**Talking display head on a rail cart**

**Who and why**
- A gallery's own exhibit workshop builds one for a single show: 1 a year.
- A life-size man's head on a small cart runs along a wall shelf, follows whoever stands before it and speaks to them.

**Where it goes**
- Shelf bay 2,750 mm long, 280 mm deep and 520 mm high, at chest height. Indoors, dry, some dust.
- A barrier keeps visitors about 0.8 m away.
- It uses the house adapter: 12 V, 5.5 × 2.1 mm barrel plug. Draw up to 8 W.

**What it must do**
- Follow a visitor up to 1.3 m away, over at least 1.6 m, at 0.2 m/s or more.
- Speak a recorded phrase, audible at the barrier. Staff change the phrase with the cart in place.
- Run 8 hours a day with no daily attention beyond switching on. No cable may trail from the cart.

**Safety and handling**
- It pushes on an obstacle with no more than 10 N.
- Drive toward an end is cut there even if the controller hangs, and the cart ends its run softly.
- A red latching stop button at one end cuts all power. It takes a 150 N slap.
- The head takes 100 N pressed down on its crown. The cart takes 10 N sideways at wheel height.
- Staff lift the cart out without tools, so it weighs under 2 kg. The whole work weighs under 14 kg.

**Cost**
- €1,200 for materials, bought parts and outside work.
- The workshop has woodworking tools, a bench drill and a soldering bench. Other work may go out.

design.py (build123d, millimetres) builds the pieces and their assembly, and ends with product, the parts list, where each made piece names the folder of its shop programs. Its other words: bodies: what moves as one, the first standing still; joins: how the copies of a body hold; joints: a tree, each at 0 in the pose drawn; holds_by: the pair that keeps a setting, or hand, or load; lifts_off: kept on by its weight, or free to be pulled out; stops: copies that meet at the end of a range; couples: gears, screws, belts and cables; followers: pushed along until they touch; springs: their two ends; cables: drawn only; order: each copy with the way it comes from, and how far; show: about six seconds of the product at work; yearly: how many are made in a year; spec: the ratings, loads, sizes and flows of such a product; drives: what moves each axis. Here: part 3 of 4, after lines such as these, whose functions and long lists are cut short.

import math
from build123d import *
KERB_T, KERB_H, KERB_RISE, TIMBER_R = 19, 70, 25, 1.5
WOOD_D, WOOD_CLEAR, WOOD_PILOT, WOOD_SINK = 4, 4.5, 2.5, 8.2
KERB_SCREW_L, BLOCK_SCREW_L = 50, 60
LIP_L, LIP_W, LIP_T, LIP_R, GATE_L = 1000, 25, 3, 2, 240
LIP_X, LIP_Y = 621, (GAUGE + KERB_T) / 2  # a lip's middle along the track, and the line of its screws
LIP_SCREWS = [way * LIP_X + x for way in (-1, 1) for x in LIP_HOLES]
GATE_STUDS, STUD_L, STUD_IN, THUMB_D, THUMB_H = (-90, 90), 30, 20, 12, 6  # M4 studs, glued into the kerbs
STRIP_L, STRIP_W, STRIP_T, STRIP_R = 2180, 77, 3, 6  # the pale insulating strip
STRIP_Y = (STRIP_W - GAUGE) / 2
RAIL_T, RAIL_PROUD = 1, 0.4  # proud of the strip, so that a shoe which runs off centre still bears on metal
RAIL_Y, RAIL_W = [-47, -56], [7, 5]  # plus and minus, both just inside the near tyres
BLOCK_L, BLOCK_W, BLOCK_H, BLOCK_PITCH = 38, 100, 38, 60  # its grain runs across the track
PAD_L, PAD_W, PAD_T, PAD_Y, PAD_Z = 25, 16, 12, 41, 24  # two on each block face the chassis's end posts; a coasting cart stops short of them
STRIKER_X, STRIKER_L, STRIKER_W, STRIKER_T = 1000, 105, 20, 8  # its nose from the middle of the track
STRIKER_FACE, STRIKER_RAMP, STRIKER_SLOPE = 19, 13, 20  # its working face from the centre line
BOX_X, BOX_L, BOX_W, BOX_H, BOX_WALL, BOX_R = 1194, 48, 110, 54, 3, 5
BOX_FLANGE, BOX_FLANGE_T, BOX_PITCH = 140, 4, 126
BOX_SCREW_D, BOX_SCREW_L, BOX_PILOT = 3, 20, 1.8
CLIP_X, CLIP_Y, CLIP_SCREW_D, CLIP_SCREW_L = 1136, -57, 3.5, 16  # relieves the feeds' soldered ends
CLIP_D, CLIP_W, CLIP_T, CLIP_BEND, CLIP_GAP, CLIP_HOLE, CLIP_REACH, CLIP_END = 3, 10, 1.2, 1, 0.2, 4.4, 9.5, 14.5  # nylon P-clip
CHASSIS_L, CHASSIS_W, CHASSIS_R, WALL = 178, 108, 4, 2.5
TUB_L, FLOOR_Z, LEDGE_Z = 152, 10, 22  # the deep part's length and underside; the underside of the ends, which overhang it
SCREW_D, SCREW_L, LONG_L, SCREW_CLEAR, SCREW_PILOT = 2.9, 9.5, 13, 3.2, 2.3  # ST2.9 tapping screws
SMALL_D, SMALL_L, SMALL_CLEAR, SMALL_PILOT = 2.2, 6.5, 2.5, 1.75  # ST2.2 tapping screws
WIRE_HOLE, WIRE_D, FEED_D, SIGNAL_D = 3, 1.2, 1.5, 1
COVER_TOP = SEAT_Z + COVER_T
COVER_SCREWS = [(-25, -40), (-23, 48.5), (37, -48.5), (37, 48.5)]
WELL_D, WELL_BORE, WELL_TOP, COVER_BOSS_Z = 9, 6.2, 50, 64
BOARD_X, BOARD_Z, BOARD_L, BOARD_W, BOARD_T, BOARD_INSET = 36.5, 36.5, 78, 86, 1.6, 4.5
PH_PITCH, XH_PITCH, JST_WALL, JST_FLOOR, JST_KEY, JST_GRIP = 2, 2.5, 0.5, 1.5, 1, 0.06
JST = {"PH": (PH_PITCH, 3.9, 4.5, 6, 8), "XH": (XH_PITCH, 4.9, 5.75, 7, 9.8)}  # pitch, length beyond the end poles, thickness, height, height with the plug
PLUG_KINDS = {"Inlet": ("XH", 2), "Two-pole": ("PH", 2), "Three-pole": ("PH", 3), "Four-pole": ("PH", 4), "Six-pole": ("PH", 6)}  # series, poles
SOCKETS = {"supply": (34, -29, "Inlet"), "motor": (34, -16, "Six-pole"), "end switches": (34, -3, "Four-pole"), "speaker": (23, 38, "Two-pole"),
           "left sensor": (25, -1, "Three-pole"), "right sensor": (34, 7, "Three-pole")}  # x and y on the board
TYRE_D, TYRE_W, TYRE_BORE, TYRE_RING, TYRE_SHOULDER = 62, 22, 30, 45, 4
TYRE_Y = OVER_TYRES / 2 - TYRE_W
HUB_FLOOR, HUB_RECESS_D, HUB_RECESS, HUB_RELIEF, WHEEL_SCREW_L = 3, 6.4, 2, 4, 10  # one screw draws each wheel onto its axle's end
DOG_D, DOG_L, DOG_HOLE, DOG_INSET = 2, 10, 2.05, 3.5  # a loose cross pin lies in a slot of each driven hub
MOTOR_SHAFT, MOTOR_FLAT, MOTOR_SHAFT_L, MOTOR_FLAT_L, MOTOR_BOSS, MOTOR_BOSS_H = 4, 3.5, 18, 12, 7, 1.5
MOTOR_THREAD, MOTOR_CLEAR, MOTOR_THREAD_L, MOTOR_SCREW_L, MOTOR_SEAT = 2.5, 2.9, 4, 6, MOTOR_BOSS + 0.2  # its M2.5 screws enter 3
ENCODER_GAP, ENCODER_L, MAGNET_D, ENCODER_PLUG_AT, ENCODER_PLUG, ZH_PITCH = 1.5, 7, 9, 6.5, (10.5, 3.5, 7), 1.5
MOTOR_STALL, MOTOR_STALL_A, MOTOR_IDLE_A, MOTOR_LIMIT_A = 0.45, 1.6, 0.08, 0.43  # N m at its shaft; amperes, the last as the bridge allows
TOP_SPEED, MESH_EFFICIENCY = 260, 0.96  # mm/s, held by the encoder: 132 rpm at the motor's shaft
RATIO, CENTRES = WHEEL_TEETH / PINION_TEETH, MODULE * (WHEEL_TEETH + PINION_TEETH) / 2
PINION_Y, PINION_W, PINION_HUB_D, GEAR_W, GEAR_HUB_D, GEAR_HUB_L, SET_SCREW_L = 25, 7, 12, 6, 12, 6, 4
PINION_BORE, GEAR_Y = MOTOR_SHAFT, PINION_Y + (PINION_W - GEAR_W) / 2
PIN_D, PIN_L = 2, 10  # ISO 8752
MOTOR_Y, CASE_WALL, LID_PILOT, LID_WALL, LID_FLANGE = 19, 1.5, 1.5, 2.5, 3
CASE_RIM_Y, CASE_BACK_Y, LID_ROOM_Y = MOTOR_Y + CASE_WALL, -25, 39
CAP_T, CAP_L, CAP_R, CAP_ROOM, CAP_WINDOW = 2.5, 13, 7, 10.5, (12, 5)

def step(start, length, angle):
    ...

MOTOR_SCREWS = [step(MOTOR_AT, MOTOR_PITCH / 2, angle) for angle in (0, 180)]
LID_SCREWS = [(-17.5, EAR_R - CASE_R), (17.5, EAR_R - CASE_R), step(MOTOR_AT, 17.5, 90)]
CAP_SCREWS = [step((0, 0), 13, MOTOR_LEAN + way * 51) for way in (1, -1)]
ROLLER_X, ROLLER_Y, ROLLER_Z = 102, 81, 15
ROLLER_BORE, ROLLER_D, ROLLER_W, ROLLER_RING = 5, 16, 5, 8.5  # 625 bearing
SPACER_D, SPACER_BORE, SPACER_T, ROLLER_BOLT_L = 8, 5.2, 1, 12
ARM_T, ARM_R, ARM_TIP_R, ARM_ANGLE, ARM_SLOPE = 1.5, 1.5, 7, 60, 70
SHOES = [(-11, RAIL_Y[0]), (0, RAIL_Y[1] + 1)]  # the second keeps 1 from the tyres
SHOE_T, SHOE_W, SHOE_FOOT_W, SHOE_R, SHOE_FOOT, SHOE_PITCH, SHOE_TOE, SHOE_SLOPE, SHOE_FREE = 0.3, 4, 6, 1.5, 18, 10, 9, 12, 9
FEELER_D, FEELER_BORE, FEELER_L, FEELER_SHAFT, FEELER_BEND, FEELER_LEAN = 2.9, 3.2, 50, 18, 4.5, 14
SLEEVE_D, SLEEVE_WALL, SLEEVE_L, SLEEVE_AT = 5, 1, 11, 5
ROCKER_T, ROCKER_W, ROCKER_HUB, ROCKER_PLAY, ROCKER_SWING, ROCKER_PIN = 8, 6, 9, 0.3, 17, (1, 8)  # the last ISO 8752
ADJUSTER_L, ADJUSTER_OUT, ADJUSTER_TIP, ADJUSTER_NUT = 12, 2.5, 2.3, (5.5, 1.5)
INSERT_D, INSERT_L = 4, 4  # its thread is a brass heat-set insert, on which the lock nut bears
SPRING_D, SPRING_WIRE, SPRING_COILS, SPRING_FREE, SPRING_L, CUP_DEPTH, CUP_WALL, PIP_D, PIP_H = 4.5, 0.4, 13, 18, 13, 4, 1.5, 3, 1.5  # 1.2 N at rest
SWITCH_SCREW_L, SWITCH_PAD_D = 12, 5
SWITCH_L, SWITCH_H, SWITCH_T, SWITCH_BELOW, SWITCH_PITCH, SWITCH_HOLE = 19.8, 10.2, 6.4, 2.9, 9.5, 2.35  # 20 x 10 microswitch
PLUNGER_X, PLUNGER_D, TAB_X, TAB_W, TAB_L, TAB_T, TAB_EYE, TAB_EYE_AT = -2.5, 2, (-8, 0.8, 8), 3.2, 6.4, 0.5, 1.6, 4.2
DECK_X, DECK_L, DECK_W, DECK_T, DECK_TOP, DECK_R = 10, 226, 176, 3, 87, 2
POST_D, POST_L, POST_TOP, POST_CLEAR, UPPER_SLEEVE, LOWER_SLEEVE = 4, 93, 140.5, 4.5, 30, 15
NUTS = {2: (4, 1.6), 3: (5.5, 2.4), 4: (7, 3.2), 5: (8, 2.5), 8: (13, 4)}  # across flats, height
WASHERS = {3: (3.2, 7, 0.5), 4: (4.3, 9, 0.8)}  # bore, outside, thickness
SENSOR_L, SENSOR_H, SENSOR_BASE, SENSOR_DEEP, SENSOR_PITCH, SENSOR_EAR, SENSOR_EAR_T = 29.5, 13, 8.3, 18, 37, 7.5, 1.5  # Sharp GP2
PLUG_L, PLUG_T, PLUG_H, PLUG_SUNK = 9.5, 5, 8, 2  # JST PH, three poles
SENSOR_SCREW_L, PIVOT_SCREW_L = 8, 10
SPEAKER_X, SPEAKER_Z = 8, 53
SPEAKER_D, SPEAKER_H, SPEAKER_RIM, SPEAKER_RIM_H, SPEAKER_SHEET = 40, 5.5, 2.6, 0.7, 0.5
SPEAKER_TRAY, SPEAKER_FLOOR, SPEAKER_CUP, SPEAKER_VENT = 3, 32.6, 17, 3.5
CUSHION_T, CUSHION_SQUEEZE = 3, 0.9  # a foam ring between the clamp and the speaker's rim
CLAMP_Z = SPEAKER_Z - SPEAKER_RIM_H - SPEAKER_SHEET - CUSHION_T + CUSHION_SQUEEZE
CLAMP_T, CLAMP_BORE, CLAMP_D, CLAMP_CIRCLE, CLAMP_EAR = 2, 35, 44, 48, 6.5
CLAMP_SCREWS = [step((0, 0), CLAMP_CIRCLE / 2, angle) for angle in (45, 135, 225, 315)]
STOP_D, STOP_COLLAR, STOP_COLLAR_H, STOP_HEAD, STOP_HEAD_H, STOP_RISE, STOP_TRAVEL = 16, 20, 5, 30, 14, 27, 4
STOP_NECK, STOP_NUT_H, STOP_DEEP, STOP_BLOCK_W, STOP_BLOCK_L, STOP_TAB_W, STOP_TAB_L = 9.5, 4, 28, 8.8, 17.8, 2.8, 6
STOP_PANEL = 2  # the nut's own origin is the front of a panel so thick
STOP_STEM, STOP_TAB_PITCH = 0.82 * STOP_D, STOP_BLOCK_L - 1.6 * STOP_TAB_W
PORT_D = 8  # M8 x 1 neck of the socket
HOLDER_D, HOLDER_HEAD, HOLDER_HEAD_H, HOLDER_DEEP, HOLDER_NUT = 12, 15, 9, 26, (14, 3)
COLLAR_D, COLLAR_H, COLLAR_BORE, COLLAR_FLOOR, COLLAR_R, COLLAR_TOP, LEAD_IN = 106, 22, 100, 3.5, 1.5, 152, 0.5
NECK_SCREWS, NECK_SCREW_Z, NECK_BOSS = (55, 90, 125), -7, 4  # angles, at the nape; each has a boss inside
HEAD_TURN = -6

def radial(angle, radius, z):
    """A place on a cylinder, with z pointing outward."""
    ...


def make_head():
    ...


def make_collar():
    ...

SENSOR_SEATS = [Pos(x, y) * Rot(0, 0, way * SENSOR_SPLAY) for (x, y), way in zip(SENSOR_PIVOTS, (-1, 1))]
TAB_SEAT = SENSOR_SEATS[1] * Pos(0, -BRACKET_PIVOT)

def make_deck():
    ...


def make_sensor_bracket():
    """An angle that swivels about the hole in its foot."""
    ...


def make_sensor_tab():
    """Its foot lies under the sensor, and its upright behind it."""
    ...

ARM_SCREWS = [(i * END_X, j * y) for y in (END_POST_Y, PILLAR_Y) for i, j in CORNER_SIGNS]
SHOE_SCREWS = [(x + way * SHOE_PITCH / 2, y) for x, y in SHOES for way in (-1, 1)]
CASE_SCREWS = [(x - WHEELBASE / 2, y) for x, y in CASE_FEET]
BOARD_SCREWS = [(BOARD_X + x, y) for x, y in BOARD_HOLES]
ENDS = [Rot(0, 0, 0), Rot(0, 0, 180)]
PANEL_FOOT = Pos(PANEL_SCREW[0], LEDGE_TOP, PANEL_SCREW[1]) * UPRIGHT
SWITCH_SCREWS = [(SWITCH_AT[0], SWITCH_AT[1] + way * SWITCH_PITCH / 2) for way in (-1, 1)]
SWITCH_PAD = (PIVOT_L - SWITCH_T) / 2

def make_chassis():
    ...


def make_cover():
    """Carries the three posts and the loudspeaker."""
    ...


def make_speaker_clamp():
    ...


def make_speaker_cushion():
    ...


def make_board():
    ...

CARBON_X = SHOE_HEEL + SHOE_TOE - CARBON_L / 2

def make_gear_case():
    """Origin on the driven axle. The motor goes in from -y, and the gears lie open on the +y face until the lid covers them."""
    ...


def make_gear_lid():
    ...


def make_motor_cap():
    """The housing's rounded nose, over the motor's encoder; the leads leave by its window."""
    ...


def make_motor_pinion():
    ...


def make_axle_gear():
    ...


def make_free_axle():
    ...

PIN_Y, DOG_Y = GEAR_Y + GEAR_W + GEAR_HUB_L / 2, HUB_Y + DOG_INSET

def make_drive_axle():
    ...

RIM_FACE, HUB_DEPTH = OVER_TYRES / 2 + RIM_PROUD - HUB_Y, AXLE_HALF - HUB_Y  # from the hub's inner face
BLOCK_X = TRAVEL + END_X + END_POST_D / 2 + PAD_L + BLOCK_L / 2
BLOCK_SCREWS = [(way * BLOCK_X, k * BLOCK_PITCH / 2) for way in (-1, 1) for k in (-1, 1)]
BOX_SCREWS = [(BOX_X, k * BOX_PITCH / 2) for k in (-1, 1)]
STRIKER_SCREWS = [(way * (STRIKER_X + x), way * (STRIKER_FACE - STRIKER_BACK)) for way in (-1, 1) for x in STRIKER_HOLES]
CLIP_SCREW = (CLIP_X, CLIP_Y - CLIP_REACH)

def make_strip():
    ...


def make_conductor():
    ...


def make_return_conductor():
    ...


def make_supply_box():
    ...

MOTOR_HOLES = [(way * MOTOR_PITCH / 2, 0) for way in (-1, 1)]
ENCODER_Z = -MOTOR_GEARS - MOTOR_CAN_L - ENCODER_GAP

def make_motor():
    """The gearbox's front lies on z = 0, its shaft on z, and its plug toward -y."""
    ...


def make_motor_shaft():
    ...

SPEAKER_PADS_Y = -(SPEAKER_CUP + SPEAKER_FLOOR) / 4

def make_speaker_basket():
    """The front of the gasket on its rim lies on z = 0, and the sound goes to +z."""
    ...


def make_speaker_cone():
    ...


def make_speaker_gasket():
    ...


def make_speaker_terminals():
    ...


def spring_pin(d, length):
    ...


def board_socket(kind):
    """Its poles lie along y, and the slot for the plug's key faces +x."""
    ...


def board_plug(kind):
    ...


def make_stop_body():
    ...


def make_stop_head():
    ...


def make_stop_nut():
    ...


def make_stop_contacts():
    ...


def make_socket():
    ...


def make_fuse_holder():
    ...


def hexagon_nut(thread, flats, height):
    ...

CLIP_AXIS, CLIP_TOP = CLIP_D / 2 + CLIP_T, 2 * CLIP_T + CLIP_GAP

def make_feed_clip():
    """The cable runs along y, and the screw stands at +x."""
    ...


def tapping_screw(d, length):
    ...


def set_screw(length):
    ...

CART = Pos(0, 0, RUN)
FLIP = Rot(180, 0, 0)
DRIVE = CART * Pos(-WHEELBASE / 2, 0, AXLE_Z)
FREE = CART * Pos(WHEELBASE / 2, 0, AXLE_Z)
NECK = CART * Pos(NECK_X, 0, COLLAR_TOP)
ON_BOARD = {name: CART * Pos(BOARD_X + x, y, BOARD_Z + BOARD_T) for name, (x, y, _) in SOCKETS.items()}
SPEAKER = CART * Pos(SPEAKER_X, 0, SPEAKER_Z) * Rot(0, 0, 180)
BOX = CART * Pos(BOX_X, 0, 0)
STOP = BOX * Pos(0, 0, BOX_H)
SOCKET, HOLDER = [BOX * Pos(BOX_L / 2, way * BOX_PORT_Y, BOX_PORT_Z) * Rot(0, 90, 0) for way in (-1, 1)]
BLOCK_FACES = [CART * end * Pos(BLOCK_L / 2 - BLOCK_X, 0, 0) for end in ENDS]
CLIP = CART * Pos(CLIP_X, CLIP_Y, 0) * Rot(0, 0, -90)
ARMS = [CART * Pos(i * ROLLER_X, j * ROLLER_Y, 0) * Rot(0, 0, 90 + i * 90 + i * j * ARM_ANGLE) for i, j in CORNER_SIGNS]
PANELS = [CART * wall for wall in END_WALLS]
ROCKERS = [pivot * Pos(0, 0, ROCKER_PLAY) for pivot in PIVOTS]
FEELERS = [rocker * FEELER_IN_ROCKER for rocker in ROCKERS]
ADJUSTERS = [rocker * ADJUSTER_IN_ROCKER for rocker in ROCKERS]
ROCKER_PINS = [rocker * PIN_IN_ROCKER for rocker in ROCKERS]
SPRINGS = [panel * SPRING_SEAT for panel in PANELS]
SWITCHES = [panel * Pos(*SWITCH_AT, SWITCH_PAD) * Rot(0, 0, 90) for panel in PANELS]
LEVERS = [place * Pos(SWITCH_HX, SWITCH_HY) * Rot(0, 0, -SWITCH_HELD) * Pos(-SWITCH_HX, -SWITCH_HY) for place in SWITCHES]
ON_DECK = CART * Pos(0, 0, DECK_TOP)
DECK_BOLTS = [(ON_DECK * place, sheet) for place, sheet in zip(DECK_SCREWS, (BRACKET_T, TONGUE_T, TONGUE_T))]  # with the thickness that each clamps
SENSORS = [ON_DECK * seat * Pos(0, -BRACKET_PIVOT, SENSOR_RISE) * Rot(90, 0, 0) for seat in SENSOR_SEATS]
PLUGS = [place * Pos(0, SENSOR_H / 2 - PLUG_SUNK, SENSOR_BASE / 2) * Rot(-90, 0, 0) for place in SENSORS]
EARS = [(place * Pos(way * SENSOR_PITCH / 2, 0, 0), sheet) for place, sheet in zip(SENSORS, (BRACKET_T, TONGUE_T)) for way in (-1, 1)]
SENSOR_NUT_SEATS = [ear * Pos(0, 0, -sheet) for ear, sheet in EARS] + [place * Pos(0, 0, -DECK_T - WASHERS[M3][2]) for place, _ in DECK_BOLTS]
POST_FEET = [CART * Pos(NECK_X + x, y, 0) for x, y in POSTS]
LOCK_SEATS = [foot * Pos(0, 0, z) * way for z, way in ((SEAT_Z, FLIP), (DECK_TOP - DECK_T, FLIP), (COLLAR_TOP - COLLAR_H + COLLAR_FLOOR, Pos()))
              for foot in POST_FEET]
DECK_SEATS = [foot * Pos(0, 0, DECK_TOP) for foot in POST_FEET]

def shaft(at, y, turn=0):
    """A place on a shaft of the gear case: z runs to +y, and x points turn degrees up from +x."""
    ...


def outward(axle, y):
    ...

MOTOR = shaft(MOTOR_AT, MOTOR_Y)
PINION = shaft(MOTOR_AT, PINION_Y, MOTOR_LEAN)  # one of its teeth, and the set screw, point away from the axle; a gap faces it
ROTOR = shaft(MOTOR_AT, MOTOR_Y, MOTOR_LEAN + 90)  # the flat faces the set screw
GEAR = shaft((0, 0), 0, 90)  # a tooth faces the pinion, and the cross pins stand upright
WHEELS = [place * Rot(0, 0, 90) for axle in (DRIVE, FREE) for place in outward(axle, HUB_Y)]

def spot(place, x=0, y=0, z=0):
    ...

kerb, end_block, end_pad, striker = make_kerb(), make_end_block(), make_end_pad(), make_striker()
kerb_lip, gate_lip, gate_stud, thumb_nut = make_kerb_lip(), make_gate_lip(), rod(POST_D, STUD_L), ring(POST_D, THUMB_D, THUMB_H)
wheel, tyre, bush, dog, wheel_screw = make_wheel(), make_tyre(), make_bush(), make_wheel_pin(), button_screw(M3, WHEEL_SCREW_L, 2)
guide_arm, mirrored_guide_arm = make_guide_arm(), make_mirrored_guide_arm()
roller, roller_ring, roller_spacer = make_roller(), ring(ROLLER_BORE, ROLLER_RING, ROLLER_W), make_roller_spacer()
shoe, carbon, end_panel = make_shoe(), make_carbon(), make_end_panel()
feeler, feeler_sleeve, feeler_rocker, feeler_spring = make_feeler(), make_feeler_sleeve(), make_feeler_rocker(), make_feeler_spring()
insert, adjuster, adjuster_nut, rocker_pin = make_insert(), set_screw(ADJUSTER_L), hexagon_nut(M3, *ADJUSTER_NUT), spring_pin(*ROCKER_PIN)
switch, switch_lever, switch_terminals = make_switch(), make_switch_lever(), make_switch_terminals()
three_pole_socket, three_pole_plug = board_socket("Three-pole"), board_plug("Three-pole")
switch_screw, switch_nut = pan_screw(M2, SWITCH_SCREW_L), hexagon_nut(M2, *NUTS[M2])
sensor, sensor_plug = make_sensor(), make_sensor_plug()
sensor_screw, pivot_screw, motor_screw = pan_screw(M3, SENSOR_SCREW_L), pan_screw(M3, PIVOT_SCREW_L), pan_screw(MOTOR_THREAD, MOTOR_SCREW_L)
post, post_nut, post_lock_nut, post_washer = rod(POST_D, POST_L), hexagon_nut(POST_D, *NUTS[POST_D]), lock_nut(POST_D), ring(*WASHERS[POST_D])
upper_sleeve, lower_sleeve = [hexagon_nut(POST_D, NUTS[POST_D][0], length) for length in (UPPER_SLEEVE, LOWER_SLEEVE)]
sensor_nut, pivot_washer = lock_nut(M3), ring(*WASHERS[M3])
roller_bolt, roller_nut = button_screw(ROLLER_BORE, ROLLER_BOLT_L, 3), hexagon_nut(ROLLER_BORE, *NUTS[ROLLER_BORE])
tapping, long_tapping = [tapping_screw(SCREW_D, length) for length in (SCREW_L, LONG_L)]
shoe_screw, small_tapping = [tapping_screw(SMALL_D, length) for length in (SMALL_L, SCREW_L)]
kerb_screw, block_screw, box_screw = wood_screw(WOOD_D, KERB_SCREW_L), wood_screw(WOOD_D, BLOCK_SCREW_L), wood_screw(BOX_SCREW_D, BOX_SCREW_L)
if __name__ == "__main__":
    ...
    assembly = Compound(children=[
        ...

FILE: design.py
        *[end * Pos(x, -LIP_Y, KERB_H + LIP_T) * thumb_nut for end in ENDS for x in GATE_STUDS],  # Thumb nut
        CART * Pos(0, STRIP_Y, 0) * make_strip(),  # Insulating strip-1
        CART * Pos(0, RAIL_Y[0], RAIL_PROUD) * make_conductor(),  # Conductor-1
        CART * Pos(0, RAIL_Y[1], RAIL_PROUD) * make_return_conductor(),  # Return conductor-1
        *[CART * end * Pos(-BLOCK_X, 0, 0) * end_block for end in ENDS],  # End block
        *[CART * Pos(x, y, BLOCK_H) * block_screw for x, y in BLOCK_SCREWS],  # Block screw
        *[face * Pos(PAD_L / 2, way * PAD_Y, PAD_Z) * end_pad for face in BLOCK_FACES for way in (-1, 1)],  # End pad
        *[CART * end * Pos(STRIKER_X, STRIKER_FACE, 0) * striker for end in ENDS[::-1]],  # Striker
        *[CART * Pos(x, y, STRIKER_T) * box_screw for x, y in STRIKER_SCREWS],  # Striker screw
        CLIP * make_feed_clip(),  # Feed clip-1
        CART * Pos(*CLIP_SCREW, CLIP_TOP) * post_washer,  # Clip washer-1
        CART * Pos(*CLIP_SCREW, CLIP_TOP + WASHERS[POST_D][2]) * tapping_screw(CLIP_SCREW_D, CLIP_SCREW_L),  # Clip screw-1
        BOX * make_supply_box(),  # Supply box-1
        *[CART * Pos(x, y, BOX_FLANGE_T) * box_screw for x, y in BOX_SCREWS],  # Box screw
        STOP * make_stop_body(),  # Stop button body-1
        STOP * make_stop_head(),  # Stop button head-1
        STOP * Pos(0, 0, STOP_PANEL - BOX_WALL) * make_stop_nut(),  # Stop button nut-1
        STOP * make_stop_contacts(),  # Stop button contacts-1
        SOCKET * make_socket(),  # Supply socket-1
        SOCKET * Pos(0, 0, -BOX_WALL) * FLIP * hexagon_nut(PORT_D, *NUTS[PORT_D]),  # Socket nut-1
        HOLDER * make_fuse_holder(),  # Fuse holder-1
        HOLDER * Pos(0, 0, -BOX_WALL) * FLIP * hexagon_nut(HOLDER_D, *HOLDER_NUT),  # Fuse holder nut-1
        CART * make_chassis(),  # Chassis-1
        DRIVE * make_gear_case(),  # Gear case-1
        DRIVE * make_gear_lid(),  # Gear lid-1
        *[shaft(at, CASE_RIM_Y + LID_FLANGE) * long_tapping for at in LID_SCREWS],  # Lid screw
        *[CART * Pos(x, y, FLOOR_Z) * FLIP * long_tapping for x, y in CASE_SCREWS],  # Case screw
        MOTOR * make_motor(),  # Motor-1
        ROTOR * make_motor_shaft(),  # Motor shaft-1
        *[shaft(at, CASE_RIM_Y + LID_PILOT) * motor_screw for at in MOTOR_SCREWS],  # Motor screw
        DRIVE * make_motor_cap(),  # Motor cap-1
        *[shaft(at, CASE_BACK_Y - CAP_T) * FLIP * tapping for at in CAP_SCREWS],  # Cap screw
        PINION * make_motor_pinion(),  # Motor pinion-1
        PINION * radial(0, MOTOR_FLAT - MOTOR_SHAFT / 2 + SET_SCREW_L, PINION_W + GEAR_HUB_L / 2) * set_screw(SET_SCREW_L),  # Pinion screw-1
        GEAR * Pos(0, 0, GEAR_Y) * make_axle_gear(),  # Axle gear-1
        GEAR * make_drive_axle(),  # Drive axle-1
        GEAR * radial(0, PIN_L / 2, PIN_Y) * spring_pin(PIN_D, PIN_L),  # Gear pin-1
        *[GEAR * radial(0, -DOG_L / 2, way * DOG_Y) * dog for way in (-1, 1)],  # Wheel pin
        FREE * Rot(-90, 0, 0) * make_free_axle(),  # Free axle-1
        *[place * bush for axle in (DRIVE, FREE) for place in outward(axle, CHASSIS_W / 2)],  # Axle bush
        *[place * wheel for place in WHEELS],  # Wheel
        *[place * Pos(0, 0, RIM_FACE - HUB_RECESS) * wheel_screw for place in WHEELS],  # Wheel screw
        *[place * tyre for axle in (DRIVE, FREE) for place in outward(axle, TYRE_Y)],  # Tyre
        *[place * Pos(0, 0, LEDGE_Z - ARM_T) * guide_arm for place in ARMS[::3]],  # Guide arm
        *[place * Pos(0, 0, LEDGE_Z - ARM_T) * mirrored_guide_arm for place in ARMS[1:3]],  # Mirrored guide arm
        *[CART * Pos(x, y, LEDGE_Z - ARM_T) * FLIP * tapping for x, y in ARM_SCREWS],  # Arm screw
        *[place * Pos(0, 0, ROLLER_Z) * roller for place in ARMS],  # Guide roller
        *[place * Pos(0, 0, ROLLER_Z) * roller_ring for place in ARMS],  # Guide roller inner ring
        *[place * Pos(0, 0, z) * roller_spacer for z in (ROLLER_Z - SPACER_T, ROLLER_Z + ROLLER_W) for place in ARMS],  # Roller spacer
        *[place * Pos(0, 0, ROLLER_Z + ROLLER_W + SPACER_T) * roller_bolt for place in ARMS],  # Roller bolt
        *[place * Pos(0, 0, ROLLER_Z - SPACER_T - ARM_T) * FLIP * roller_nut for place in ARMS],  # Roller nut
        *[CART * Pos(x, y, FLOOR_Z) * shoe for x, y in SHOES],  # Pickup shoe
        *[CART * Pos(x + way * CARBON_X, y, RAIL_PROUD) * carbon for x, y in SHOES for way in (-1, 1)],  # Pickup carbon
        *[CART * Pos(x, y, FLOOR_Z - SHOE_T) * FLIP * shoe_screw for x, y in SHOE_SCREWS],  # Shoe screw
        *[place * end_panel for place in PANELS],  # End panel
        *[place * PANEL_FOOT * Pos(0, 0, -WALL) * FLIP * tapping for place in PANELS],  # Panel screw
        *[place * switch for place in SWITCHES],  # End switch
        *[place * switch_lever for place in LEVERS],  # End switch lever
        *[place * switch_terminals for place in SWITCHES],  # End switch terminals
        *[place * Pos(x, y, -WALL) * FLIP * switch_screw for place in PANELS for x, y in SWITCH_SCREWS],  # Switch screw
        *[place * Pos(x, y, SWITCH_PAD + SWITCH_T) * switch_nut for place in PANELS for x, y in SWITCH_SCREWS],  # Switch nut
        *[place * feeler_rocker for place in ROCKERS],  # Feeler rocker
        *[place * Pos(0, -SLEEVE_AT) * Rot(90, 0, 0) * feeler_sleeve for place in FEELERS],  # Feeler sleeve
        *[place * feeler for place in FEELERS],  # Feeler
        *[place * feeler_spring for place in SPRINGS],  # Feeler spring
        *[place * insert for place in ADJUSTERS],  # Rocker insert
        *[place * Pos(0, 0, ADJUSTER_L - ROCKER_W - ADJUSTER_OUT) * adjuster for place in ADJUSTERS],  # Adjusting screw
        *[place * adjuster_nut for place in ADJUSTERS],  # Adjusting lock nut
        *[place * Pos(0, 0, ROCKER_PIN[1] / 2) * rocker_pin for place in ROCKER_PINS],  # Rocker pin
        CART * Pos(BOARD_X, 0, BOARD_Z) * make_board(),  # Control board-1
        *[CART * Pos(x, y, BOARD_Z + BOARD_T) * tapping for x, y in BOARD_SCREWS],  # Board screw
        ON_BOARD["supply"] * board_socket("Inlet"),  # Inlet socket-1
        ON_BOARD["supply"] * board_plug("Inlet"),  # Inlet plug-1
        ON_BOARD["speaker"] * board_socket("Two-pole"),  # Two-pole socket-1
        ON_BOARD["speaker"] * board_plug("Two-pole"),  # Two-pole plug-1
        *[ON_BOARD[name] * three_pole_socket for name in ("left sensor", "right sensor")],  # Three-pole socket
        *[ON_BOARD[name] * three_pole_plug for name in ("left sensor", "right sensor")],  # Three-pole plug
        ON_BOARD["end switches"] * board_socket("Four-pole"),  # Four-pole socket-1
        ON_BOARD["end switches"] * board_plug("Four-pole"),  # Four-pole plug-1
        ON_BOARD["motor"] * board_socket("Six-pole"),  # Six-pole socket-1
        ON_BOARD["motor"] * board_plug("Six-pole"),  # Six-pole plug-1
        CART * make_cover(),  # Chassis cover-1
        *[CART * Pos(x, y, WELL_TOP) * FLIP * long_tapping for x, y in COVER_SCREWS],  # Cover screw
        SPEAKER * make_speaker_basket(),  # Loudspeaker basket-1
        SPEAKER * make_speaker_cone(),  # Loudspeaker cone-1
        SPEAKER * make_speaker_gasket(),  # Loudspeaker gasket-1
        SPEAKER * make_speaker_terminals(),  # Loudspeaker terminals-1
        CART * Pos(SPEAKER_X, 0, CLAMP_Z - CUSHION_SQUEEZE / 2) * make_speaker_cushion(),  # Speaker cushion-1

        CART * Pos(SPEAKER_X, 0, CLAMP_Z - CLAMP_T) * make_speaker_clamp(),  # Speaker clamp-1
        *[CART * Pos(SPEAKER_X + x, y, CLAMP_Z - CLAMP_T) * FLIP * small_tapping for x, y in CLAMP_SCREWS],  # Speaker screw
        *[foot * Pos(0, 0, POST_TOP) * post for foot in POST_FEET],  # Post
        *[foot * Pos(0, 0, COVER_TOP) * lower_sleeve for foot in POST_FEET],  # Lower sleeve nut
        *[foot * Pos(0, 0, COLLAR_TOP - COLLAR_H - UPPER_SLEEVE) * upper_sleeve for foot in POST_FEET],  # Upper sleeve nut
        *[seat * post_washer for seat in LOCK_SEATS + DECK_SEATS],  # Post washer
        *[seat * Pos(0, 0, WASHERS[POST_D][2]) * post_lock_nut for seat in LOCK_SEATS],  # Post lock nut
        *[seat * Pos(0, 0, WASHERS[POST_D][2]) * post_nut for seat in DECK_SEATS],  # Post nut
        CART * Pos(DECK_X, 0, DECK_TOP - DECK_T) * make_deck(),  # Deck-1
        ON_DECK * SENSOR_SEATS[0] * make_sensor_bracket(),  # Sensor bracket-1
        ON_DECK * TAB_SEAT * make_sensor_tab(),  # Sensor tab-1
        *[place * sensor for place in SENSORS],  # Distance sensor
        *[place * sensor_plug for place in PLUGS],  # Sensor plug
        *[ear * Pos(0, 0, SENSOR_EAR_T) * sensor_screw for ear, _ in EARS],  # Sensor screw
        *[place * Pos(0, 0, sheet) * pivot_screw for place, sheet in DECK_BOLTS],  # Pivot screw
        *[seat * FLIP * sensor_nut for seat in SENSOR_NUT_SEATS],  # Sensor nut
        *[place * Pos(0, 0, -DECK_T) * FLIP * pivot_washer for place, _ in DECK_BOLTS],  # Pivot washer
        NECK * make_collar(),  # Collar-1
        NECK * Rot(0, 0, HEAD_TURN) * make_head(),  # Head-1
        *[NECK * radial(angle + HEAD_TURN, COLLAR_D / 2, NECK_SCREW_Z) * long_tapping for angle in NECK_SCREWS],  # Neck screw
    ])


# ================================================================ product
def copies(name, *numbers):
    return [f"{name}-{n}" for n in numbers]


def all_of(name, count):
    return copies(name, *range(1, count + 1))


def put(names, way=None, travel=30):
    return {"put": names, "from": way, "travel": travel} if way else {"put": names}


def made(folder, material, finish, **more):
    return {"folder": folder, "material": material, "finish": finish, **more}


def unit(name, material, finish, grams, **more):
    return {"bought": name, "material": material, "finish": finish, "grams": grams, **more}


def thread(male, d, pitch, start, end):
    return [{"male": male, "d": d, "pitch": pitch, "from": [0, 0, start], "to": [0, 0, end]}]


def hinge(name, at, axis, **more):
    return {"name": name, "type": "hinge", "on": "cart", "moves": name, "at": at, "axis": axis, **more}


def heading(place, way):
    """A direction of that place, in the product's frame."""
    return [round(v, 3) for v in (place * Pos(*way)).position - place.position]


def terminal(place, at, way):
    """A terminal, and the way its wire leaves it."""
    return spot(place, *at), heading(place, way)


def pole(socket, n):
    """Pole n of a plug on the board."""
    series, poles = PLUG_KINDS[SOCKETS[socket][2]]
    pitch, *_, mated = JST[series]
    return terminal(ON_BOARD[socket], (0, pitch * (n - (poles + 1) / 2), mated), Z)


def lead(colour, start, way, finish, body="cart", d=WIRE_D):
    """A wire from one terminal to another, through points measured from the running surface."""
    return {"d": d, "finish": f"{colour} plastic",
            "through": [[body, *start], *[[body, spot(CART, *p)] for p in way], [body, finish[0], [-v for v in finish[1]]]]}


def beside(way, x=0, y=0, z=0):
    return [(a + x, b + y, c + z) for a, b, c in way]


X, Y, Z, NEG_X, NEG_Y, NEG_Z = [1, 0, 0], [0, 1, 0], [0, 0, 1], [-1, 0, 0], [0, -1, 0], [0, 0, -1]
MOTOR_NAME = "gear motor 20 mm, 12 V, 180 rpm, 0.11 N m, encoder"
SWITCH_NAME = "subminiature microswitch with lever, 20 x 10, 5 A, solder"
SPEAKER_NAME = "small loudspeaker 40 x 5.5, 8 ohm, 1 W"
SPEAKER_PARTS = [f"Loudspeaker {part}" for part in ("basket", "cone", "gasket", "terminals")]
STOP_NAME = "emergency stop button 16 mm, 30 mm head, twist release, 1 NC"
HOLDER_NAME = "panel fuse holder M12 with 5 x 20 fuse, 1.25 A slow"
# N at the tyres at the bridge's current limit: less than the motor gives steadily, and there up to 255 mm/s. Only the ramps use it all.
PULL = MOTOR_STALL * (MOTOR_LIMIT_A - MOTOR_IDLE_A) / (MOTOR_STALL_A - MOTOR_IDLE_A) * RATIO * MESH_EFFICIENCY / (TYRE_D / 2000)
SIDES = ["left", "right"]
PLUG_COUNTS = {kind: sum(used == kind for _, _, used in SOCKETS.values()) for kind in PLUG_KINDS}
ARM_COPIES = ["Guide arm-1", "Mirrored guide arm-1", "Mirrored guide arm-2", "Guide arm-2"]
CONDUCTORS = ["Conductor-1", "Return conductor-1"]
CORNERS = ["left front roller", "left rear roller", "right front roller", "right rear roller"]

# motor, 5 V, the encoder's two channels, ground, motor
MOTOR_PIN = [terminal(MOTOR, (ZH_PITCH * (k - 2.5), 0.5 - ENCODER_PLUG_AT, ENCODER_Z - ENCODER_PLUG[2]), NEG_Z) for k in range(6)]
ENCODER_LEADS = [("dark blue", 5), ("dark grey", 3), ("brown", 4), ("black", 2)]  # from the motor's pins 2 to 5: colour, and pole on the board
SHOE_END = [terminal(CART, (x, y, FLOOR_Z), Z) for x, y in SHOES]
RAIL_END = [terminal(CART, (STRIP_L / 2 - 2, y, RAIL_PROUD + FEED_D / 2), X) for y in RAIL_Y]
SPEAKER_PAD = [terminal(SPEAKER, (side * SPEAKER_CUP * 0.1, SPEAKER_PADS_Y, -SPEAKER_TRAY - SPEAKER_SHEET - 0.8), (0, -0.6, -0.8))
               for side in (-1, 1)]
SENSOR_PIN = [[terminal(place, (k * PH_PITCH, 0, PLUG_SUNK + PLUG_H), Z) for k in (-1, 0, 1)] for place in PLUGS]
SWITCH_TAB = [[terminal(place, (x, -SWITCH_BELOW - TAB_EYE_AT, (SWITCH_T + TAB_W) / 2), way) for x in TAB_X[:2]]
              for place, way in zip(SWITCHES, (Z, NEG_Y))]  # common, and normally open
SOCKET_TAG = [terminal(SOCKET, (0, side * 2, -13), NEG_Z) for side in (-1, 1)]
FUSE_TAB = [terminal(HOLDER, (0, side * 3, -HOLDER_DEEP), NEG_Z) for side in (-1, 1)]
STOP_TAB = [terminal(STOP, (-STOP_BLOCK_W / 2, side * STOP_TAB_PITCH / 2, -STOP_DEEP - STOP_TAB_L), NEG_Z) for side in (-1, 1)]
# the leads' common runs
CLIP_RUN = [(CLIP_X + k * (CLIP_W / 2 + 1), CLIP_Y, CLIP_AXIS) for k in (1, 0, -1)]
SUPPLY_RUN = [(15, -43, 44), (36, -40.5, 51), (55.5, -39, 52.5), (66.5, -33, 57)]
ENCODER_RUN = [(-42, -55, 66), (-14, -55, 66), (20, -52, 68), (44, -44, 69), (62.5, -28, 66)]
SWITCH_RUN = [(-73.5, -8, 36), (-74, -20, 38), (-76, -30, 45), (-78, -38, 54), (-76, -46, 64), (-66, -51, 72), (-42, -51, 73), (-14, -49, 70),
              (20, -40, 64), (49, -24, 64), (59.5, -13, 61), (67.5, -5.5, 56)]
SENSOR_RUN = [(-84, -66, 79), (-66, -66, 80), (-42, -57, 79), (-8, -51, 74), (28, -41, 74), (51, -17, 73), (59.5, -4, 62)]
EDGE_RUN = [(99, -66, 118), (106, -52, 113), (118, -32, 101), (128, -19, 88), (121, -15, 72)]
SPEAKER_RUN = [(14, 24, 44), (34, 34, 45), (47, 38, 51), (54.5, 39, 53)]

CABLES = [
    # socket, fuse, stop button and conductors
    lead("red", SOCKET_TAG[1], [(1197, -28, 17), (1198, -5, 8), (1196, 32, 7), (1186, 46, 9), (1178, 45, 17), (1182, 38.5, 23)], FUSE_TAB[1], "track", FEED_D),
    lead("red", FUSE_TAB[0], [(1182, 27, 20), (1181, 19, 11), (1187, 9, 10)], STOP_TAB[1], "track", FEED_D),
    lead("red", STOP_TAB[0], [(1189, -11, 10), (1184, -32, 4), (1177, -43, 2), (1168, -45.5, 1.6), (1157, -53.5, 2.2), *beside(CLIP_RUN, y=FEED_D / 2),
                              (1114, -54.5, 1.6), (1100, -48, 1.2)], RAIL_END[0], "track", FEED_D),
    lead("black", SOCKET_TAG[0], [(1195, -39, 20), (1184, -46, 6), (1176, -47.5, 2), (1167, -48, 1.6), (1156, -55.5, 2.2), *beside(CLIP_RUN, y=-FEED_D / 2),
                                  (1113, -57.5, 1.6), (1100, -56.5, 1.2)], RAIL_END[1], "track", FEED_D),
    # shoes to board
    lead("red", SHOE_END[0], [(-11, -47, 20), (-7, -47, 30), (1, -46, 39), *SUPPLY_RUN], pole("supply", 2)),
    lead("black", SHOE_END[1], [(0, -55, 19), (2, -52, 28), (7, -48, 37), *beside(SUPPLY_RUN, y=-2)], pole("supply", 1)),
    # Motor and encoder. The motor's JST ZH plug takes no lead over 1.1 thick, so white and purple are 26 AWG like the rest
    lead("white", MOTOR_PIN[0], [(-63.5, -42, 57.5), (-62, -54, 63), (-57, -66, 72), (-49, -74, 75), (-37, -80, 72), (-10, -82, 67), (22, -80, 65), (48, -72, 69),
                                 (61, -52, 70), (69.5, -26, 62)], pole("motor", 1), d=SIGNAL_D),
    lead("purple", MOTOR_PIN[5], [(-56, -41, 57.3), (-53, -50, 58.5), (-46, -61, 64.5), (-32, -68, 66), (-9, -72, 66), (22, -70, 66), (43, -60, 67), (57, -42, 72),
                                  (69.5, -13, 62)], pole("motor", 6), d=SIGNAL_D),
    *[lead(colour, MOTOR_PIN[1 + k], [(-62 + ZH_PITCH * k, -41, 57.5), (-57.5 + ZH_PITCH * k, -49 + 0.5 * k, 62), *beside(ENCODER_RUN, y=0.8 * k - 2, z=0.9 * (2 - k)),
                                      (69.5, -24 + PH_PITCH * n, 57)], pole("motor", n), d=SIGNAL_D) for k, (colour, n) in enumerate(ENCODER_LEADS)],
    # end switches
    lead("red", SWITCH_TAB[0][0], [(-75.5, -1, 29), *beside(SWITCH_RUN, x=0.5, y=-1.5, z=-1.5)], pole("end switches", 1)),
    lead("red", SWITCH_TAB[0][1], [(-75.5, -1.5, 37), *SWITCH_RUN], pole("end switches", 2)),
    lead("green", SWITCH_TAB[1][0], [(80, -5.5, 31), (79.5, -7, 39), (78.5, -5, 50), (74, -1, 54)], pole("end switches", 4)),
    lead("green", SWITCH_TAB[1][1], [(81, -4.5, 39), (81, -4.5, 47), (78.5, -3, 54), (73.5, -2, 56)], pole("end switches", 3)),
    # loudspeaker
    lead("orange", SPEAKER_PAD[0], beside(SPEAKER_RUN, x=0.5, y=-2.5), pole("speaker", 1)),
    lead("black", SPEAKER_PAD[1], SPEAKER_RUN, pole("speaker", 2)),
    # left sensor: its leads rise in a loop and pass round the deck's end
    lead("yellow", SENSOR_PIN[0][0], [(-90, -68, 118), (-105, -64, 116), (-115, -58, 102), (-112, -58, 88), (-102, -63, 78), *SENSOR_RUN], pole("left sensor", 1)),
    lead("black", SENSOR_PIN[0][1], [(-86, -65, 117), (-99, -59, 112), (-107, -54, 100), (-107, -54, 87), (-100, -58, 80), *beside(SENSOR_RUN, y=2)], pole("left sensor", 2)),
    lead("red", SENSOR_PIN[0][2], [(-83, -71, 121), (-101, -68, 114), (-110, -63, 101), (-108, -61, 87), (-100, -63, 81), *beside(SENSOR_RUN, y=1, z=2)], pole("left sensor", 3)),
    # right sensor: the yellow lead hangs in a slack loop before the wheel
    lead("yellow", SENSOR_PIN[1][0], [*beside(EDGE_RUN, x=-2.5, y=-2, z=-0.5), (104, -27, 67), (80, -56, 73), (62, -78, 72), (61, -87, 60), (39, -88, 55), (11, -86, 68),
                                      (6, -72, 78), (29, -47, 80), (45, -29, 78), (61, -7, 76), (69.5, 4, 62)], pole("right sensor", 1)),
    lead("black", SENSOR_PIN[1][1], [*EDGE_RUN, (102, -8, 64), (84, 2, 68), (71.5, 7, 62)], pole("right sensor", 2)),
    lead("red", SENSOR_PIN[1][2], [*beside(EDGE_RUN, x=2, y=1), (104, -5, 65), (85, 5, 70), (71.5, 9, 63)], pole("right sensor", 3)),
]

ORDER = [
    put(["Plank-1"]),
    put(["Insulating strip-1"], Z), put(CONDUCTORS, Z),
    put(["Kerb-1"], NEG_Y), put(copies("Kerb screw", *range(1, 7)), NEG_Y, 60),
    put(["Kerb-2"], Y), put(copies("Kerb screw", *range(7, 13)), Y, 60),
    put(all_of("End block", 2), Z), put(all_of("Block screw", 4), Z, 70),
    put(copies("End pad", 1, 2), X), put(copies("End pad", 3, 4), NEG_X), put(all_of("Striker", 2), Z), put(all_of("Striker screw", 4), Z),
    put(all_of("Kerb lip", 4), Z), put(all_of("Lip screw", 2 * len(LIP_SCREWS)), Z), put(all_of("Gate stud", 4), Z),
    {"group": "supply", "steps": [
        put(["Supply box-1"]),
        put(["Supply socket-1"], X), put(["Socket nut-1"], NEG_X, 13), put(["Fuse holder-1"], X), put(["Fuse holder nut-1"], NEG_X, 26),
        put(["Stop button body-1", "Stop button head-1"], Z), put(["Stop button nut-1"], NEG_Z, 60), put(["Stop button contacts-1"], NEG_Z, 60)]},
    put(["@supply"], Z, 60), put(all_of("Box screw", 2), Z), put(["Feed clip-1"], Z), put(["Clip washer-1"], Z), put(["Clip screw-1"], Z),
    {"group": "cart", "steps": [
        put(["Chassis-1"]),
        {"group": "drive", "steps": [
            put(["Gear case-1"]), put(["Axle bush-1"], NEG_Y),
            put(["Motor-1", "Motor shaft-1"], NEG_Y, 90), put(all_of("Motor screw", 2), Y), put(["Motor cap-1"], NEG_Y), put(all_of("Cap screw", 2), NEG_Y),
            put(["Motor pinion-1"], Y), put(["Pinion screw-1"], heading(PINION, X), 15),
            {"group": "axle", "steps": [put(["Drive axle-1"]), put(["Axle gear-1"], Y, 70), put(["Gear pin-1"], Z, 15)]}, put(["@axle"], Y, 120),
            {"group": "lid", "steps": [put(["Gear lid-1"]), put(["Axle bush-2"], Y)]}, put(["@lid"], Y, 70), put(all_of("Lid screw", 3), Y)]},
        put(["@drive"], Z, 80), put(all_of("Case screw", 3), NEG_Z),
        put(["Axle bush-3"], NEG_Y), put(["Axle bush-4"], Y), put(["Free axle-1"], Y, 140), put(all_of("Wheel pin", 2), Z, 15),
        *[s for n, way in ((1, NEG_Y), (2, Y), (3, NEG_Y), (4, Y)) for s in (
            {"group": f"wheel {n}", "steps": [put([f"Wheel-{n}"]), put([f"Tyre-{n}"], [-v for v in way])]}, put([f"@wheel {n}"], way),
            put([f"Wheel screw-{n}"], way))],
        *[s for n, arm in enumerate(ARM_COPIES, 1) for s in (
            {"group": f"guide {n}", "steps": [
                put([arm]), put([f"Roller spacer-{n}"], Z), put([f"Guide roller-{n}", f"Guide roller inner ring-{n}"], Z),
                put([f"Roller spacer-{n + 4}"], Z), put([f"Roller bolt-{n}"], Z), put([f"Roller nut-{n}"], NEG_Z)]},
            put([f"@guide {n}"], NEG_Z), put(copies("Arm screw", n, n + 4), NEG_Z))],
        *[s for n in (1, 2) for s in (
            {"group": f"shoe {n}", "steps": [put([f"Pickup shoe-{n}"]), put(copies("Pickup carbon", 2 * n - 1, 2 * n), NEG_Z)]}, put([f"@shoe {n}"], NEG_Z))],
        put(all_of("Shoe screw", 4), NEG_Z),
        {"group": "board", "steps": [put(["Control board-1"]), put([copy for kind, count in PLUG_COUNTS.items() for copy in all_of(f"{kind} socket", count)], Z)]},
        put(["@board"], Z), put(all_of("Board screw", 4), Z), put([copy for kind, count in PLUG_COUNTS.items() for copy in all_of(f"{kind} plug", count)], Z),
        *[s for n, (inward, outward_way, aside) in enumerate(((X, NEG_X, NEG_Y), (NEG_X, X, Y)), 1) for s in (
            {"group": f"panel {n}", "steps": [
                put([f"End panel-{n}"]), {"put": [f"Feeler spring-{n}"], "path": [[-(CUP_DEPTH + 1) * v for v in aside], [20 * v for v in inward]]},
                put([f"End switch-{n}", f"End switch lever-{n}", f"End switch terminals-{n}"], inward),
                put(copies("Switch screw", 2 * n - 1, 2 * n), outward_way), put(copies("Switch nut", 2 * n - 1, 2 * n), inward),
                {"group": f"rocker {n}", "steps": [put([f"Feeler rocker-{n}"]), put([f"Rocker insert-{n}"], aside)]}, put([f"@rocker {n}"], Z, 35),
                {"group": f"feeler {n}", "steps": [put([f"Feeler-{n}"]), put([f"Feeler sleeve-{n}"], heading(FEELERS[n - 1], NEG_Y), FEELER_L)]},
                put([f"@feeler {n}"], outward_way), put([f"Rocker pin-{n}"], heading(ROCKER_PINS[n - 1], Z)),
                put([f"Adjusting screw-{n}"], aside), put([f"Adjusting lock nut-{n}"], aside)]},
            put([f"@panel {n}"], Z, 70), put([f"Panel screw-{n}"], NEG_Z))],
        {"group": "cover", "steps": [
            put(["Chassis cover-1"]), put([f"{part}-1" for part in SPEAKER_PARTS], NEG_Z),
            put(["Speaker cushion-1"], NEG_Z), put(["Speaker clamp-1"], NEG_Z), put(all_of("Speaker screw", 4), NEG_Z),
            *[s for n in (1, 2, 3) for s in (
                {"group": f"post {n}", "steps": [put([f"Post-{n}"]), put([f"Post lock nut-{n + 3}"], NEG_Z, 40), put([f"Lower sleeve nut-{n}"], NEG_Z)]},
                put([f"@post {n}"], Z))],
            put(all_of("Post washer", 3), NEG_Z), put(all_of("Post lock nut", 3), NEG_Z)]},
        put(["@cover"], Z), put(all_of("Cover screw", 4), NEG_Z, 60), put(copies("Post washer", 4, 5, 6), Z, 70),
        {"group": "deck", "steps": [
            put(["Deck-1"]), put(["Sensor bracket-1", "Sensor tab-1"], Z),
            put(all_of("Pivot screw", 3), Z), put(all_of("Pivot washer", 3), NEG_Z), put(copies("Sensor nut", 5, 6, 7), NEG_Z),
            *[s for n, facing in enumerate([(place * Pos(0, 0, 1)).position - place.position for place in SENSORS], 1) for s in (
                put([f"Distance sensor-{n}"], facing), put(copies("Sensor screw", 2 * n - 1, 2 * n), facing), put(copies("Sensor nut", 2 * n - 1, 2 * n), -facing, 10),
                put([f"Sensor plug-{n}"], Z))]]},
        put(["@deck"], Z, 70), put(copies("Post washer", 10, 11, 12), Z, 60), put(all_of("Post nut", 3), Z, 60),
        put(all_of("Upper sleeve nut", 3), Z, 50), put(["Collar-1"], Z), put(copies("Post washer", 7, 8, 9), Z), put(copies("Post lock nut", 7, 8, 9), Z),
        put(["Head-1"], Z),
        *[put([f"Neck screw-{n}"], [*step((0, 0), 1, angle + HEAD_TURN), 0]) for n, angle in enumerate(NECK_SCREWS, 1)]]},
    put(["@cart"], Z, 60),
    put(all_of("Gate lip", 2), Z, 20), put(all_of("Thumb nut", 4), Z, 20),
]

product = {
    "name": "Talking mannequin head on a rail cart",
    "yearly": 1,
    "pieces": {
        "Head": made("head", "PA12", "#dba68f paint"),  # display heads are moulded in vinyl; a single one is printed
        "Collar": made("collar", "ABS", "#0c0c0e plastic"),
        "Deck": made("deck", "acrylic", "clear"),
        "Sensor tab": made("sensor_tab", "steel DC01", "#26272a paint"),
        "Sensor bracket": made("sensor_bracket", "aluminium 5052-H32", "#26272a paint"),
        "Chassis": made("chassis", "PA12", "black plastic"),
        "End panel": made("end_panel", "PA12", "black plastic"),
        "Chassis cover": made("chassis_cover", "PA12", "black plastic"),
        "Speaker clamp": made("speaker_clamp", "acetal (POM)", "white plastic"),
        "Speaker cushion": made("speaker_cushion", "foam", "black foam"),
        "Gear case": made("gear_case", "PA12", "#cfcbd2 plastic"),
        "Gear lid": made("gear_lid", "PA12", "black plastic"),
        "Motor cap": made("motor_cap", "PA12", "#cfcbd2 plastic"),
        "Motor pinion": made("motor_pinion", "brass C360", "brass"),
        "Axle gear": made("axle_gear", "acetal (POM)", "white plastic"),
        "Drive axle": made("drive_axle", "free-cutting steel 11SMnPb30", "steel"),
        "Free axle": made("free_axle", "free-cutting steel 11SMnPb30", "steel"),
        "Wheel": made("wheel", "PA12", "#f0281e plastic"),
        "Guide arm": made("guide_arm", "steel DC01", "zinc steel"),
        "Mirrored guide arm": made("mirrored_guide_arm", "steel DC01", "zinc steel"),
        "Roller spacer": made("roller_spacer", "stainless steel 303", "stainless steel"),
        "Pickup shoe": made("shoe", "phosphor bronze", "bronze", flexible=True),
        "Feeler": made("feeler", "brass C260", "brass"),
        "Feeler sleeve": made("feeler_sleeve", "copper", "copper"),
        "Feeler rocker": made("feeler_rocker", "PA12", "black plastic"),
        "Feeler spring": made("feeler_spring", "stainless steel 304", "stainless steel"),
        "Control board": made("board", "FR4", "green"),
        "Plank": made("plank", "pine", "pine"),
        "Kerb": made("kerb", "pine", "pine"),
        "Kerb lip": made("kerb_lip", "aluminium 5052-H32", "#26272a paint"),
        "Gate lip": made("gate_lip", "aluminium 5052-H32", "#26272a paint"),
        "Gate stud": {"bought": f"ROD M{POST_D}x{STUD_L}"},
        "Thumb nut": unit(f"knurled thumb nut M4, {THUMB_D} x {THUMB_H}", "brass", "brass", 5.1, threads=thread(False, POST_D, 0.7, 0, THUMB_H)),
        "Insulating strip": made("strip", "plywood", "#ddd8cf paint"),
        "Conductor": made("conductor", "phosphor bronze", "dark bronze"),
        "Return conductor": made("return_conductor", "phosphor bronze", "dark bronze"),
        "End block": made("end_block", "pine", "pine"),
        "End pad": made("end_pad", "foam", "black foam"),  # EPDM sponge, free of chlorine, like the speaker's cushion
        "Striker": made("striker", "acetal (POM)", "white plastic"),
        "Supply box": made("supply_box", "PA12", "yellow plastic"),
        "Motor": unit(MOTOR_NAME, "steel", "zinc steel", 48, threads=[
            {"male": False, "d": MOTOR_THREAD, "pitch": 0.45, "from": [x, y, 0], "to": [x, y, -MOTOR_THREAD_L]} for x, y in MOTOR_HOLES]),
        "Motor shaft": unit(MOTOR_NAME, "steel", "steel", 2.5),
        "Pickup carbon": unit("copper-graphite brush block 8 x 4 x 4, tinned back, 3 A", "copper graphite", "dark grey", 0.52),
        "Tyre": unit("hollow model car tyre 62 x 22, bore 30", "rubber", "black rubber", 26),
        "Axle bush": unit("flanged sintered bush 6 x 10 x 10, flange 14 x 2", "sintered bronze SINT-A50, oil-soaked", "bronze, brass-coloured", 4.31),
        "Gear pin": unit("slotted spring pin ISO 8752 2 x 10, heavy duty, 2.82 kN", "spring steel", "oiled spring steel", 0.15, flexible=True),
        "Rocker pin": unit("slotted spring pin ISO 8752 1 x 8, heavy duty, 0.7 kN", "spring steel", "oiled spring steel", 0.03, flexible=True),
        "Guide roller": {"bought": "BEARING 625"},
        "Guide roller inner ring": {"bought": "BEARING 625"},
        "End switch": unit(SWITCH_NAME, "pbt", "black plastic", 1.3),
        "End switch terminals": unit(SWITCH_NAME, "brass", "silver-plated", 0.28),
        "End switch lever": unit(SWITCH_NAME, "stainless steel 301", "stainless steel", 0.15),
        "Distance sensor": unit("infrared distance sensor Sharp GP2Y0A02, 5 V, 33 mA, 0.2 to 1.5 m", "ABS", "#26272a plastic", 5),
        "Sensor plug": unit("JST PH plug, 3 poles, 2 mm pitch", "pa6", "white plastic", 0.3),
        "Inlet socket": unit("JST XH header B2B-XH-A, 2 poles, 3 A", "pa6", "white plastic", 0.2),
        "Inlet plug": unit("JST XH plug XHP-2, 2 poles, 3 A", "pa6", "white plastic", 0.25),
        "Four-pole socket": unit("JST PH header B4B-PH-K, 4 poles, 2 A", "pa6", "white plastic", 0.2),
        "Four-pole plug": unit("JST PH plug PHR-4, 4 poles, 2 A", "pa6", "white plastic", 0.3),
        "Two-pole socket": unit("JST PH header B2B-PH-K, 2 poles, 2 A", "pa6", "white plastic", 0.1),
        "Three-pole socket": unit("JST PH header B3B-PH-K, 3 poles, 2 A", "pa6", "white plastic", 0.15),
        "Six-pole socket": unit("JST PH header B6B-PH-K, 6 poles, 2 A", "pa6", "white plastic", 0.3),
        "Six-pole plug": unit("JST PH plug PHR-6, 6 poles, 2 A", "pa6", "white plastic", 0.4),
        "Two-pole plug": unit("JST PH plug PHR-2, 2 poles, 2 A", "pa6", "white plastic", 0.15),
        "Three-pole plug": unit("JST PH plug PHR-3, 3 poles, 2 A", "pa6", "white plastic", 0.2),
        "Loudspeaker basket": unit(SPEAKER_NAME, "zinc steel", "zinc steel", 10.3),
        "Loudspeaker cone": unit(SPEAKER_NAME, "paper or polyester film", "black", 0.32, flexible=True),
        "Loudspeaker gasket": unit(SPEAKER_NAME, "grey board", "grey", 0.18),
        "Loudspeaker terminals": unit(SPEAKER_NAME, "epoxy board with solder pads", "green", 0.074),
        "Stop button body": unit(STOP_NAME, "pa6", "black plastic", 5, threads=thread(True, STOP_D, 1, -STOP_NECK, -0.5)),
        "Stop button head": unit(STOP_NAME, "pa6", "red plastic", 6),
        "Stop button nut": unit(STOP_NAME, "pa6", "grey plastic", 1.5, threads=thread(False, STOP_D, 1, 0.1 - STOP_PANEL - STOP_NUT_H, -STOP_PANEL)),
        "Stop button contacts": unit(STOP_NAME, "pa6", "grey plastic", 5),
        "Supply socket": {"bought": "JACK 5.5x2.1"},
        "Socket nut": {"bought": "ISO4035 M8x1"},
        "Fuse holder": unit(HOLDER_NAME, "pbt", "black plastic", 7, threads=thread(True, HOLDER_D, 1, -HOLDER_HEAD_H, 0)),
        "Fuse holder nut": unit(HOLDER_NAME, "pa6", "black plastic", 0.5, threads=thread(False, HOLDER_D, 1, 0, HOLDER_NUT[1])),
        "Post": {"bought": f"ROD M{POST_D}x{POST_L}"},
        "Post nut": {"bought": f"ISO4032 M{POST_D}"},
        "Post lock nut": {"bought": f"ISO10511 M{POST_D}"},
        "Post washer": {"bought": f"ISO7089 M{POST_D}"},
        "Upper sleeve nut": unit(f"hexagon coupling nut M4 x {UPPER_SLEEVE}", "steel", "zinc steel", 7, threads=thread(False, POST_D, 0.7, 0, UPPER_SLEEVE)),
        "Lower sleeve nut": unit(f"hexagon coupling nut M4 x {LOWER_SLEEVE}", "steel", "zinc steel", 3.5, threads=thread(False, POST_D, 0.7, 0, LOWER_SLEEVE)),
        "Roller bolt": {"bought": f"ISO7380 M5x{ROLLER_BOLT_L}", "finish": "zinc steel"},
        "Roller nut": {"bought": "ISO4035 M5"},  # with thread lock
        "Wheel screw": {"bought": f"ISO7380 M3x{WHEEL_SCREW_L}", "finish": "#f0281e paint"},  # with thread lock
        "Wheel pin": {"bought": f"ISO2338 {DOG_D}x{DOG_L}"},
        "Motor screw": {"bought": f"ISO7045 M{MOTOR_THREAD}x{MOTOR_SCREW_L}"},
        "Pinion screw": {"bought": f"ISO4026 M3x{SET_SCREW_L}"},  # with thread lock
        "Rocker insert": {"bought": f"INSERT M3x{INSERT_L}"},
        "Adjusting screw": {"bought": f"ISO4026 M3x{ADJUSTER_L}", "finish": "blackened steel"},
        "Adjusting lock nut": {"bought": "ISO4035 M3", "finish": "blackened steel"},
        "Sensor screw": {"bought": f"ISO7045 M3x{SENSOR_SCREW_L}"},
        "Pivot screw": {"bought": f"ISO7045 M3x{PIVOT_SCREW_L}", "finish": "blackened steel"},
        "Sensor nut": {"bought": "ISO10511 M3"},
        "Pivot washer": {"bought": "ISO7089 M3"},
        **{f"{name} screw": {"bought": f"TAPPING {SCREW_D}x{SCREW_L}"} for name in ("Arm", "Board", "Cap", "Panel")},
        **{f"{name} screw": {"bought": f"TAPPING {SCREW_D}x{LONG_L}"} for name in ("Lid", "Case", "Cover", "Neck")},
        "Speaker screw": {"bought": f"TAPPING {SMALL_D}x{SCREW_L}"},
        "Shoe screw": {"bought": f"TAPPING {SMALL_D}x{SMALL_L}"},
        "Switch screw": {"bought": f"ISO7045 M2x{SWITCH_SCREW_L}", "finish": "blackened steel"},
        "Switch nut": {"bought": "ISO4032 M2"},  # with thread lock
        "Clip screw": {"bought": f"TAPPING {CLIP_SCREW_D}x{CLIP_SCREW_L}"},
        "Clip washer": {"bought": f"ISO7089 M{POST_D}"},
        "Feed clip": unit("nylon P-clip 3 mm, 10 wide, M4, black", "pa6", "black plastic", 0.5, flexible=True),
        "Kerb screw": {"bought": f"WOOD {WOOD_D}x{KERB_SCREW_L}"},
        "Block screw": {"bought": f"WOOD {WOOD_D}x{BLOCK_SCREW_L}"},
        **{f"{name} screw": {"bought": f"WOOD {BOX_SCREW_D}x{BOX_SCREW_L}"} for name in ("Box", "Striker", "Lip")},
    },
    "bodies": {
        "track": ["Plank-1"],
        "cart": [copy for name, count in {
            "Chassis": 1, "Gear case": 1, "Gear lid": 1, "Lid screw": 3, "Case screw": 3, "Motor": 1, "Motor screw": 2, "Motor cap": 1, "Cap screw": 2, "Axle bush": 4,
            "Guide arm": 2, "Mirrored guide arm": 2, "Arm screw": 8, "Guide roller inner ring": 4, "Roller spacer": 8, "Roller bolt": 4, "Roller nut": 4,
            "Pickup shoe": 2, "Pickup carbon": 4, "Shoe screw": 4, "End switch": 2, "End switch terminals": 2, "Switch screw": 4,
            "Switch nut": 4, "End panel": 2, "Panel screw": 2, "Feeler spring": 2,
            "Control board": 1, "Board screw": 4, **{f"{kind} {half}": count for kind, count in PLUG_COUNTS.items() for half in ("socket", "plug")},
            "Chassis cover": 1, "Cover screw": 4, **dict.fromkeys(SPEAKER_PARTS, 1), "Speaker cushion": 1, "Speaker clamp": 1, "Speaker screw": 4,
            "Post": 3, "Lower sleeve nut": 3, "Upper sleeve nut": 3, "Post washer": 12, "Post lock nut": 9, "Post nut": 3, "Deck": 1, "Sensor tab": 1,
            "Sensor bracket": 1, "Distance sensor": 2, "Sensor plug": 2, "Sensor screw": 4, "Pivot screw": 3, "Sensor nut": 7, "Pivot washer": 3,
            "Collar": 1, "Head": 1, "Neck screw": 3}.items() for copy in all_of(name, count)],
        "drive axle": ["Drive axle-1", "Axle gear-1", "Gear pin-1", *[copy for name in ("Wheel pin", "Wheel", "Tyre", "Wheel screw") for copy in copies(name, 1, 2)]],
        "free axle": ["Free axle-1", *[copy for name in ("Wheel", "Tyre", "Wheel screw") for copy in copies(name, 3, 4)]],
        "motor shaft": ["Motor shaft-1", "Motor pinion-1", "Pinion screw-1"],
        **{name: [f"Guide roller-{n}"] for n, name in enumerate(CORNERS, 1)},
        **{f"{side} feeler": [f"{name}-{n}" for name in ("Feeler rocker", "Feeler sleeve", "Feeler", "Rocker pin", "Rocker insert", "Adjusting screw", "Adjusting lock nut")]
           for n, side in enumerate(SIDES, 1)},
        **{f"{side} switch": [f"End switch lever-{n}"] for n, side in enumerate(SIDES, 1)},
        "stop button": ["Stop button head-1"],
    },
    "joins": [
        *[[kerb_copy, "Plank-1", "glue"] for kerb_copy in all_of("Kerb", 2)],
        *[[f"Gate stud-{n}", f"Kerb-{(n + 1) // 2}", "glue"] for n in range(1, 5)],
        ["Insulating strip-1", "Plank-1", "glue"],
        *[[conductor, "Insulating strip-1", "glue"] for conductor in CONDUCTORS],  # an elastic glue, as metal and wood grow apart
        *[[f"End pad-{n}", f"End block-{(n + 1) // 2}", "glue"] for n in range(1, 5)],
        ["Axle bush-1", "Gear case-1", "press"], ["Axle bush-2", "Gear lid-1", "press"],
        ["Axle bush-3", "Chassis-1", "press"], ["Axle bush-4", "Chassis-1", "press"],
        ["Gear pin-1", "Drive axle-1", "press"], ["Gear pin-1", "Axle gear-1", "press"],
        *[[f"Tyre-{n}", f"Wheel-{n}", "glue"] for n in range(1, 5)],
        *[[f"Pickup carbon-{n}", f"Pickup shoe-{(n + 1) // 2}", "solder"] for n in range(1, 5)],
        *[join for n in (1, 2) for join in (
            [f"Feeler sleeve-{n}", f"Feeler-{n}", "solder"], [f"Rocker pin-{n}", f"Feeler-{n}", "press"], [f"Rocker pin-{n}", f"Feeler rocker-{n}", "press"])],
        *[[f"Rocker insert-{n}", f"Feeler rocker-{n}", "press"] for n in (1, 2)],  # pressed in hot
        *[[f"Sensor plug-{n}", f"Distance sensor-{n}", "press"] for n in (1, 2)],
        *[join for kind, count in PLUG_COUNTS.items() for n in range(1, count + 1) for join in (
            [f"{kind} socket-{n}", "Control board-1", "solder"], [f"{kind} plug-{n}", f"{kind} socket-{n}", "press"])],
    ],
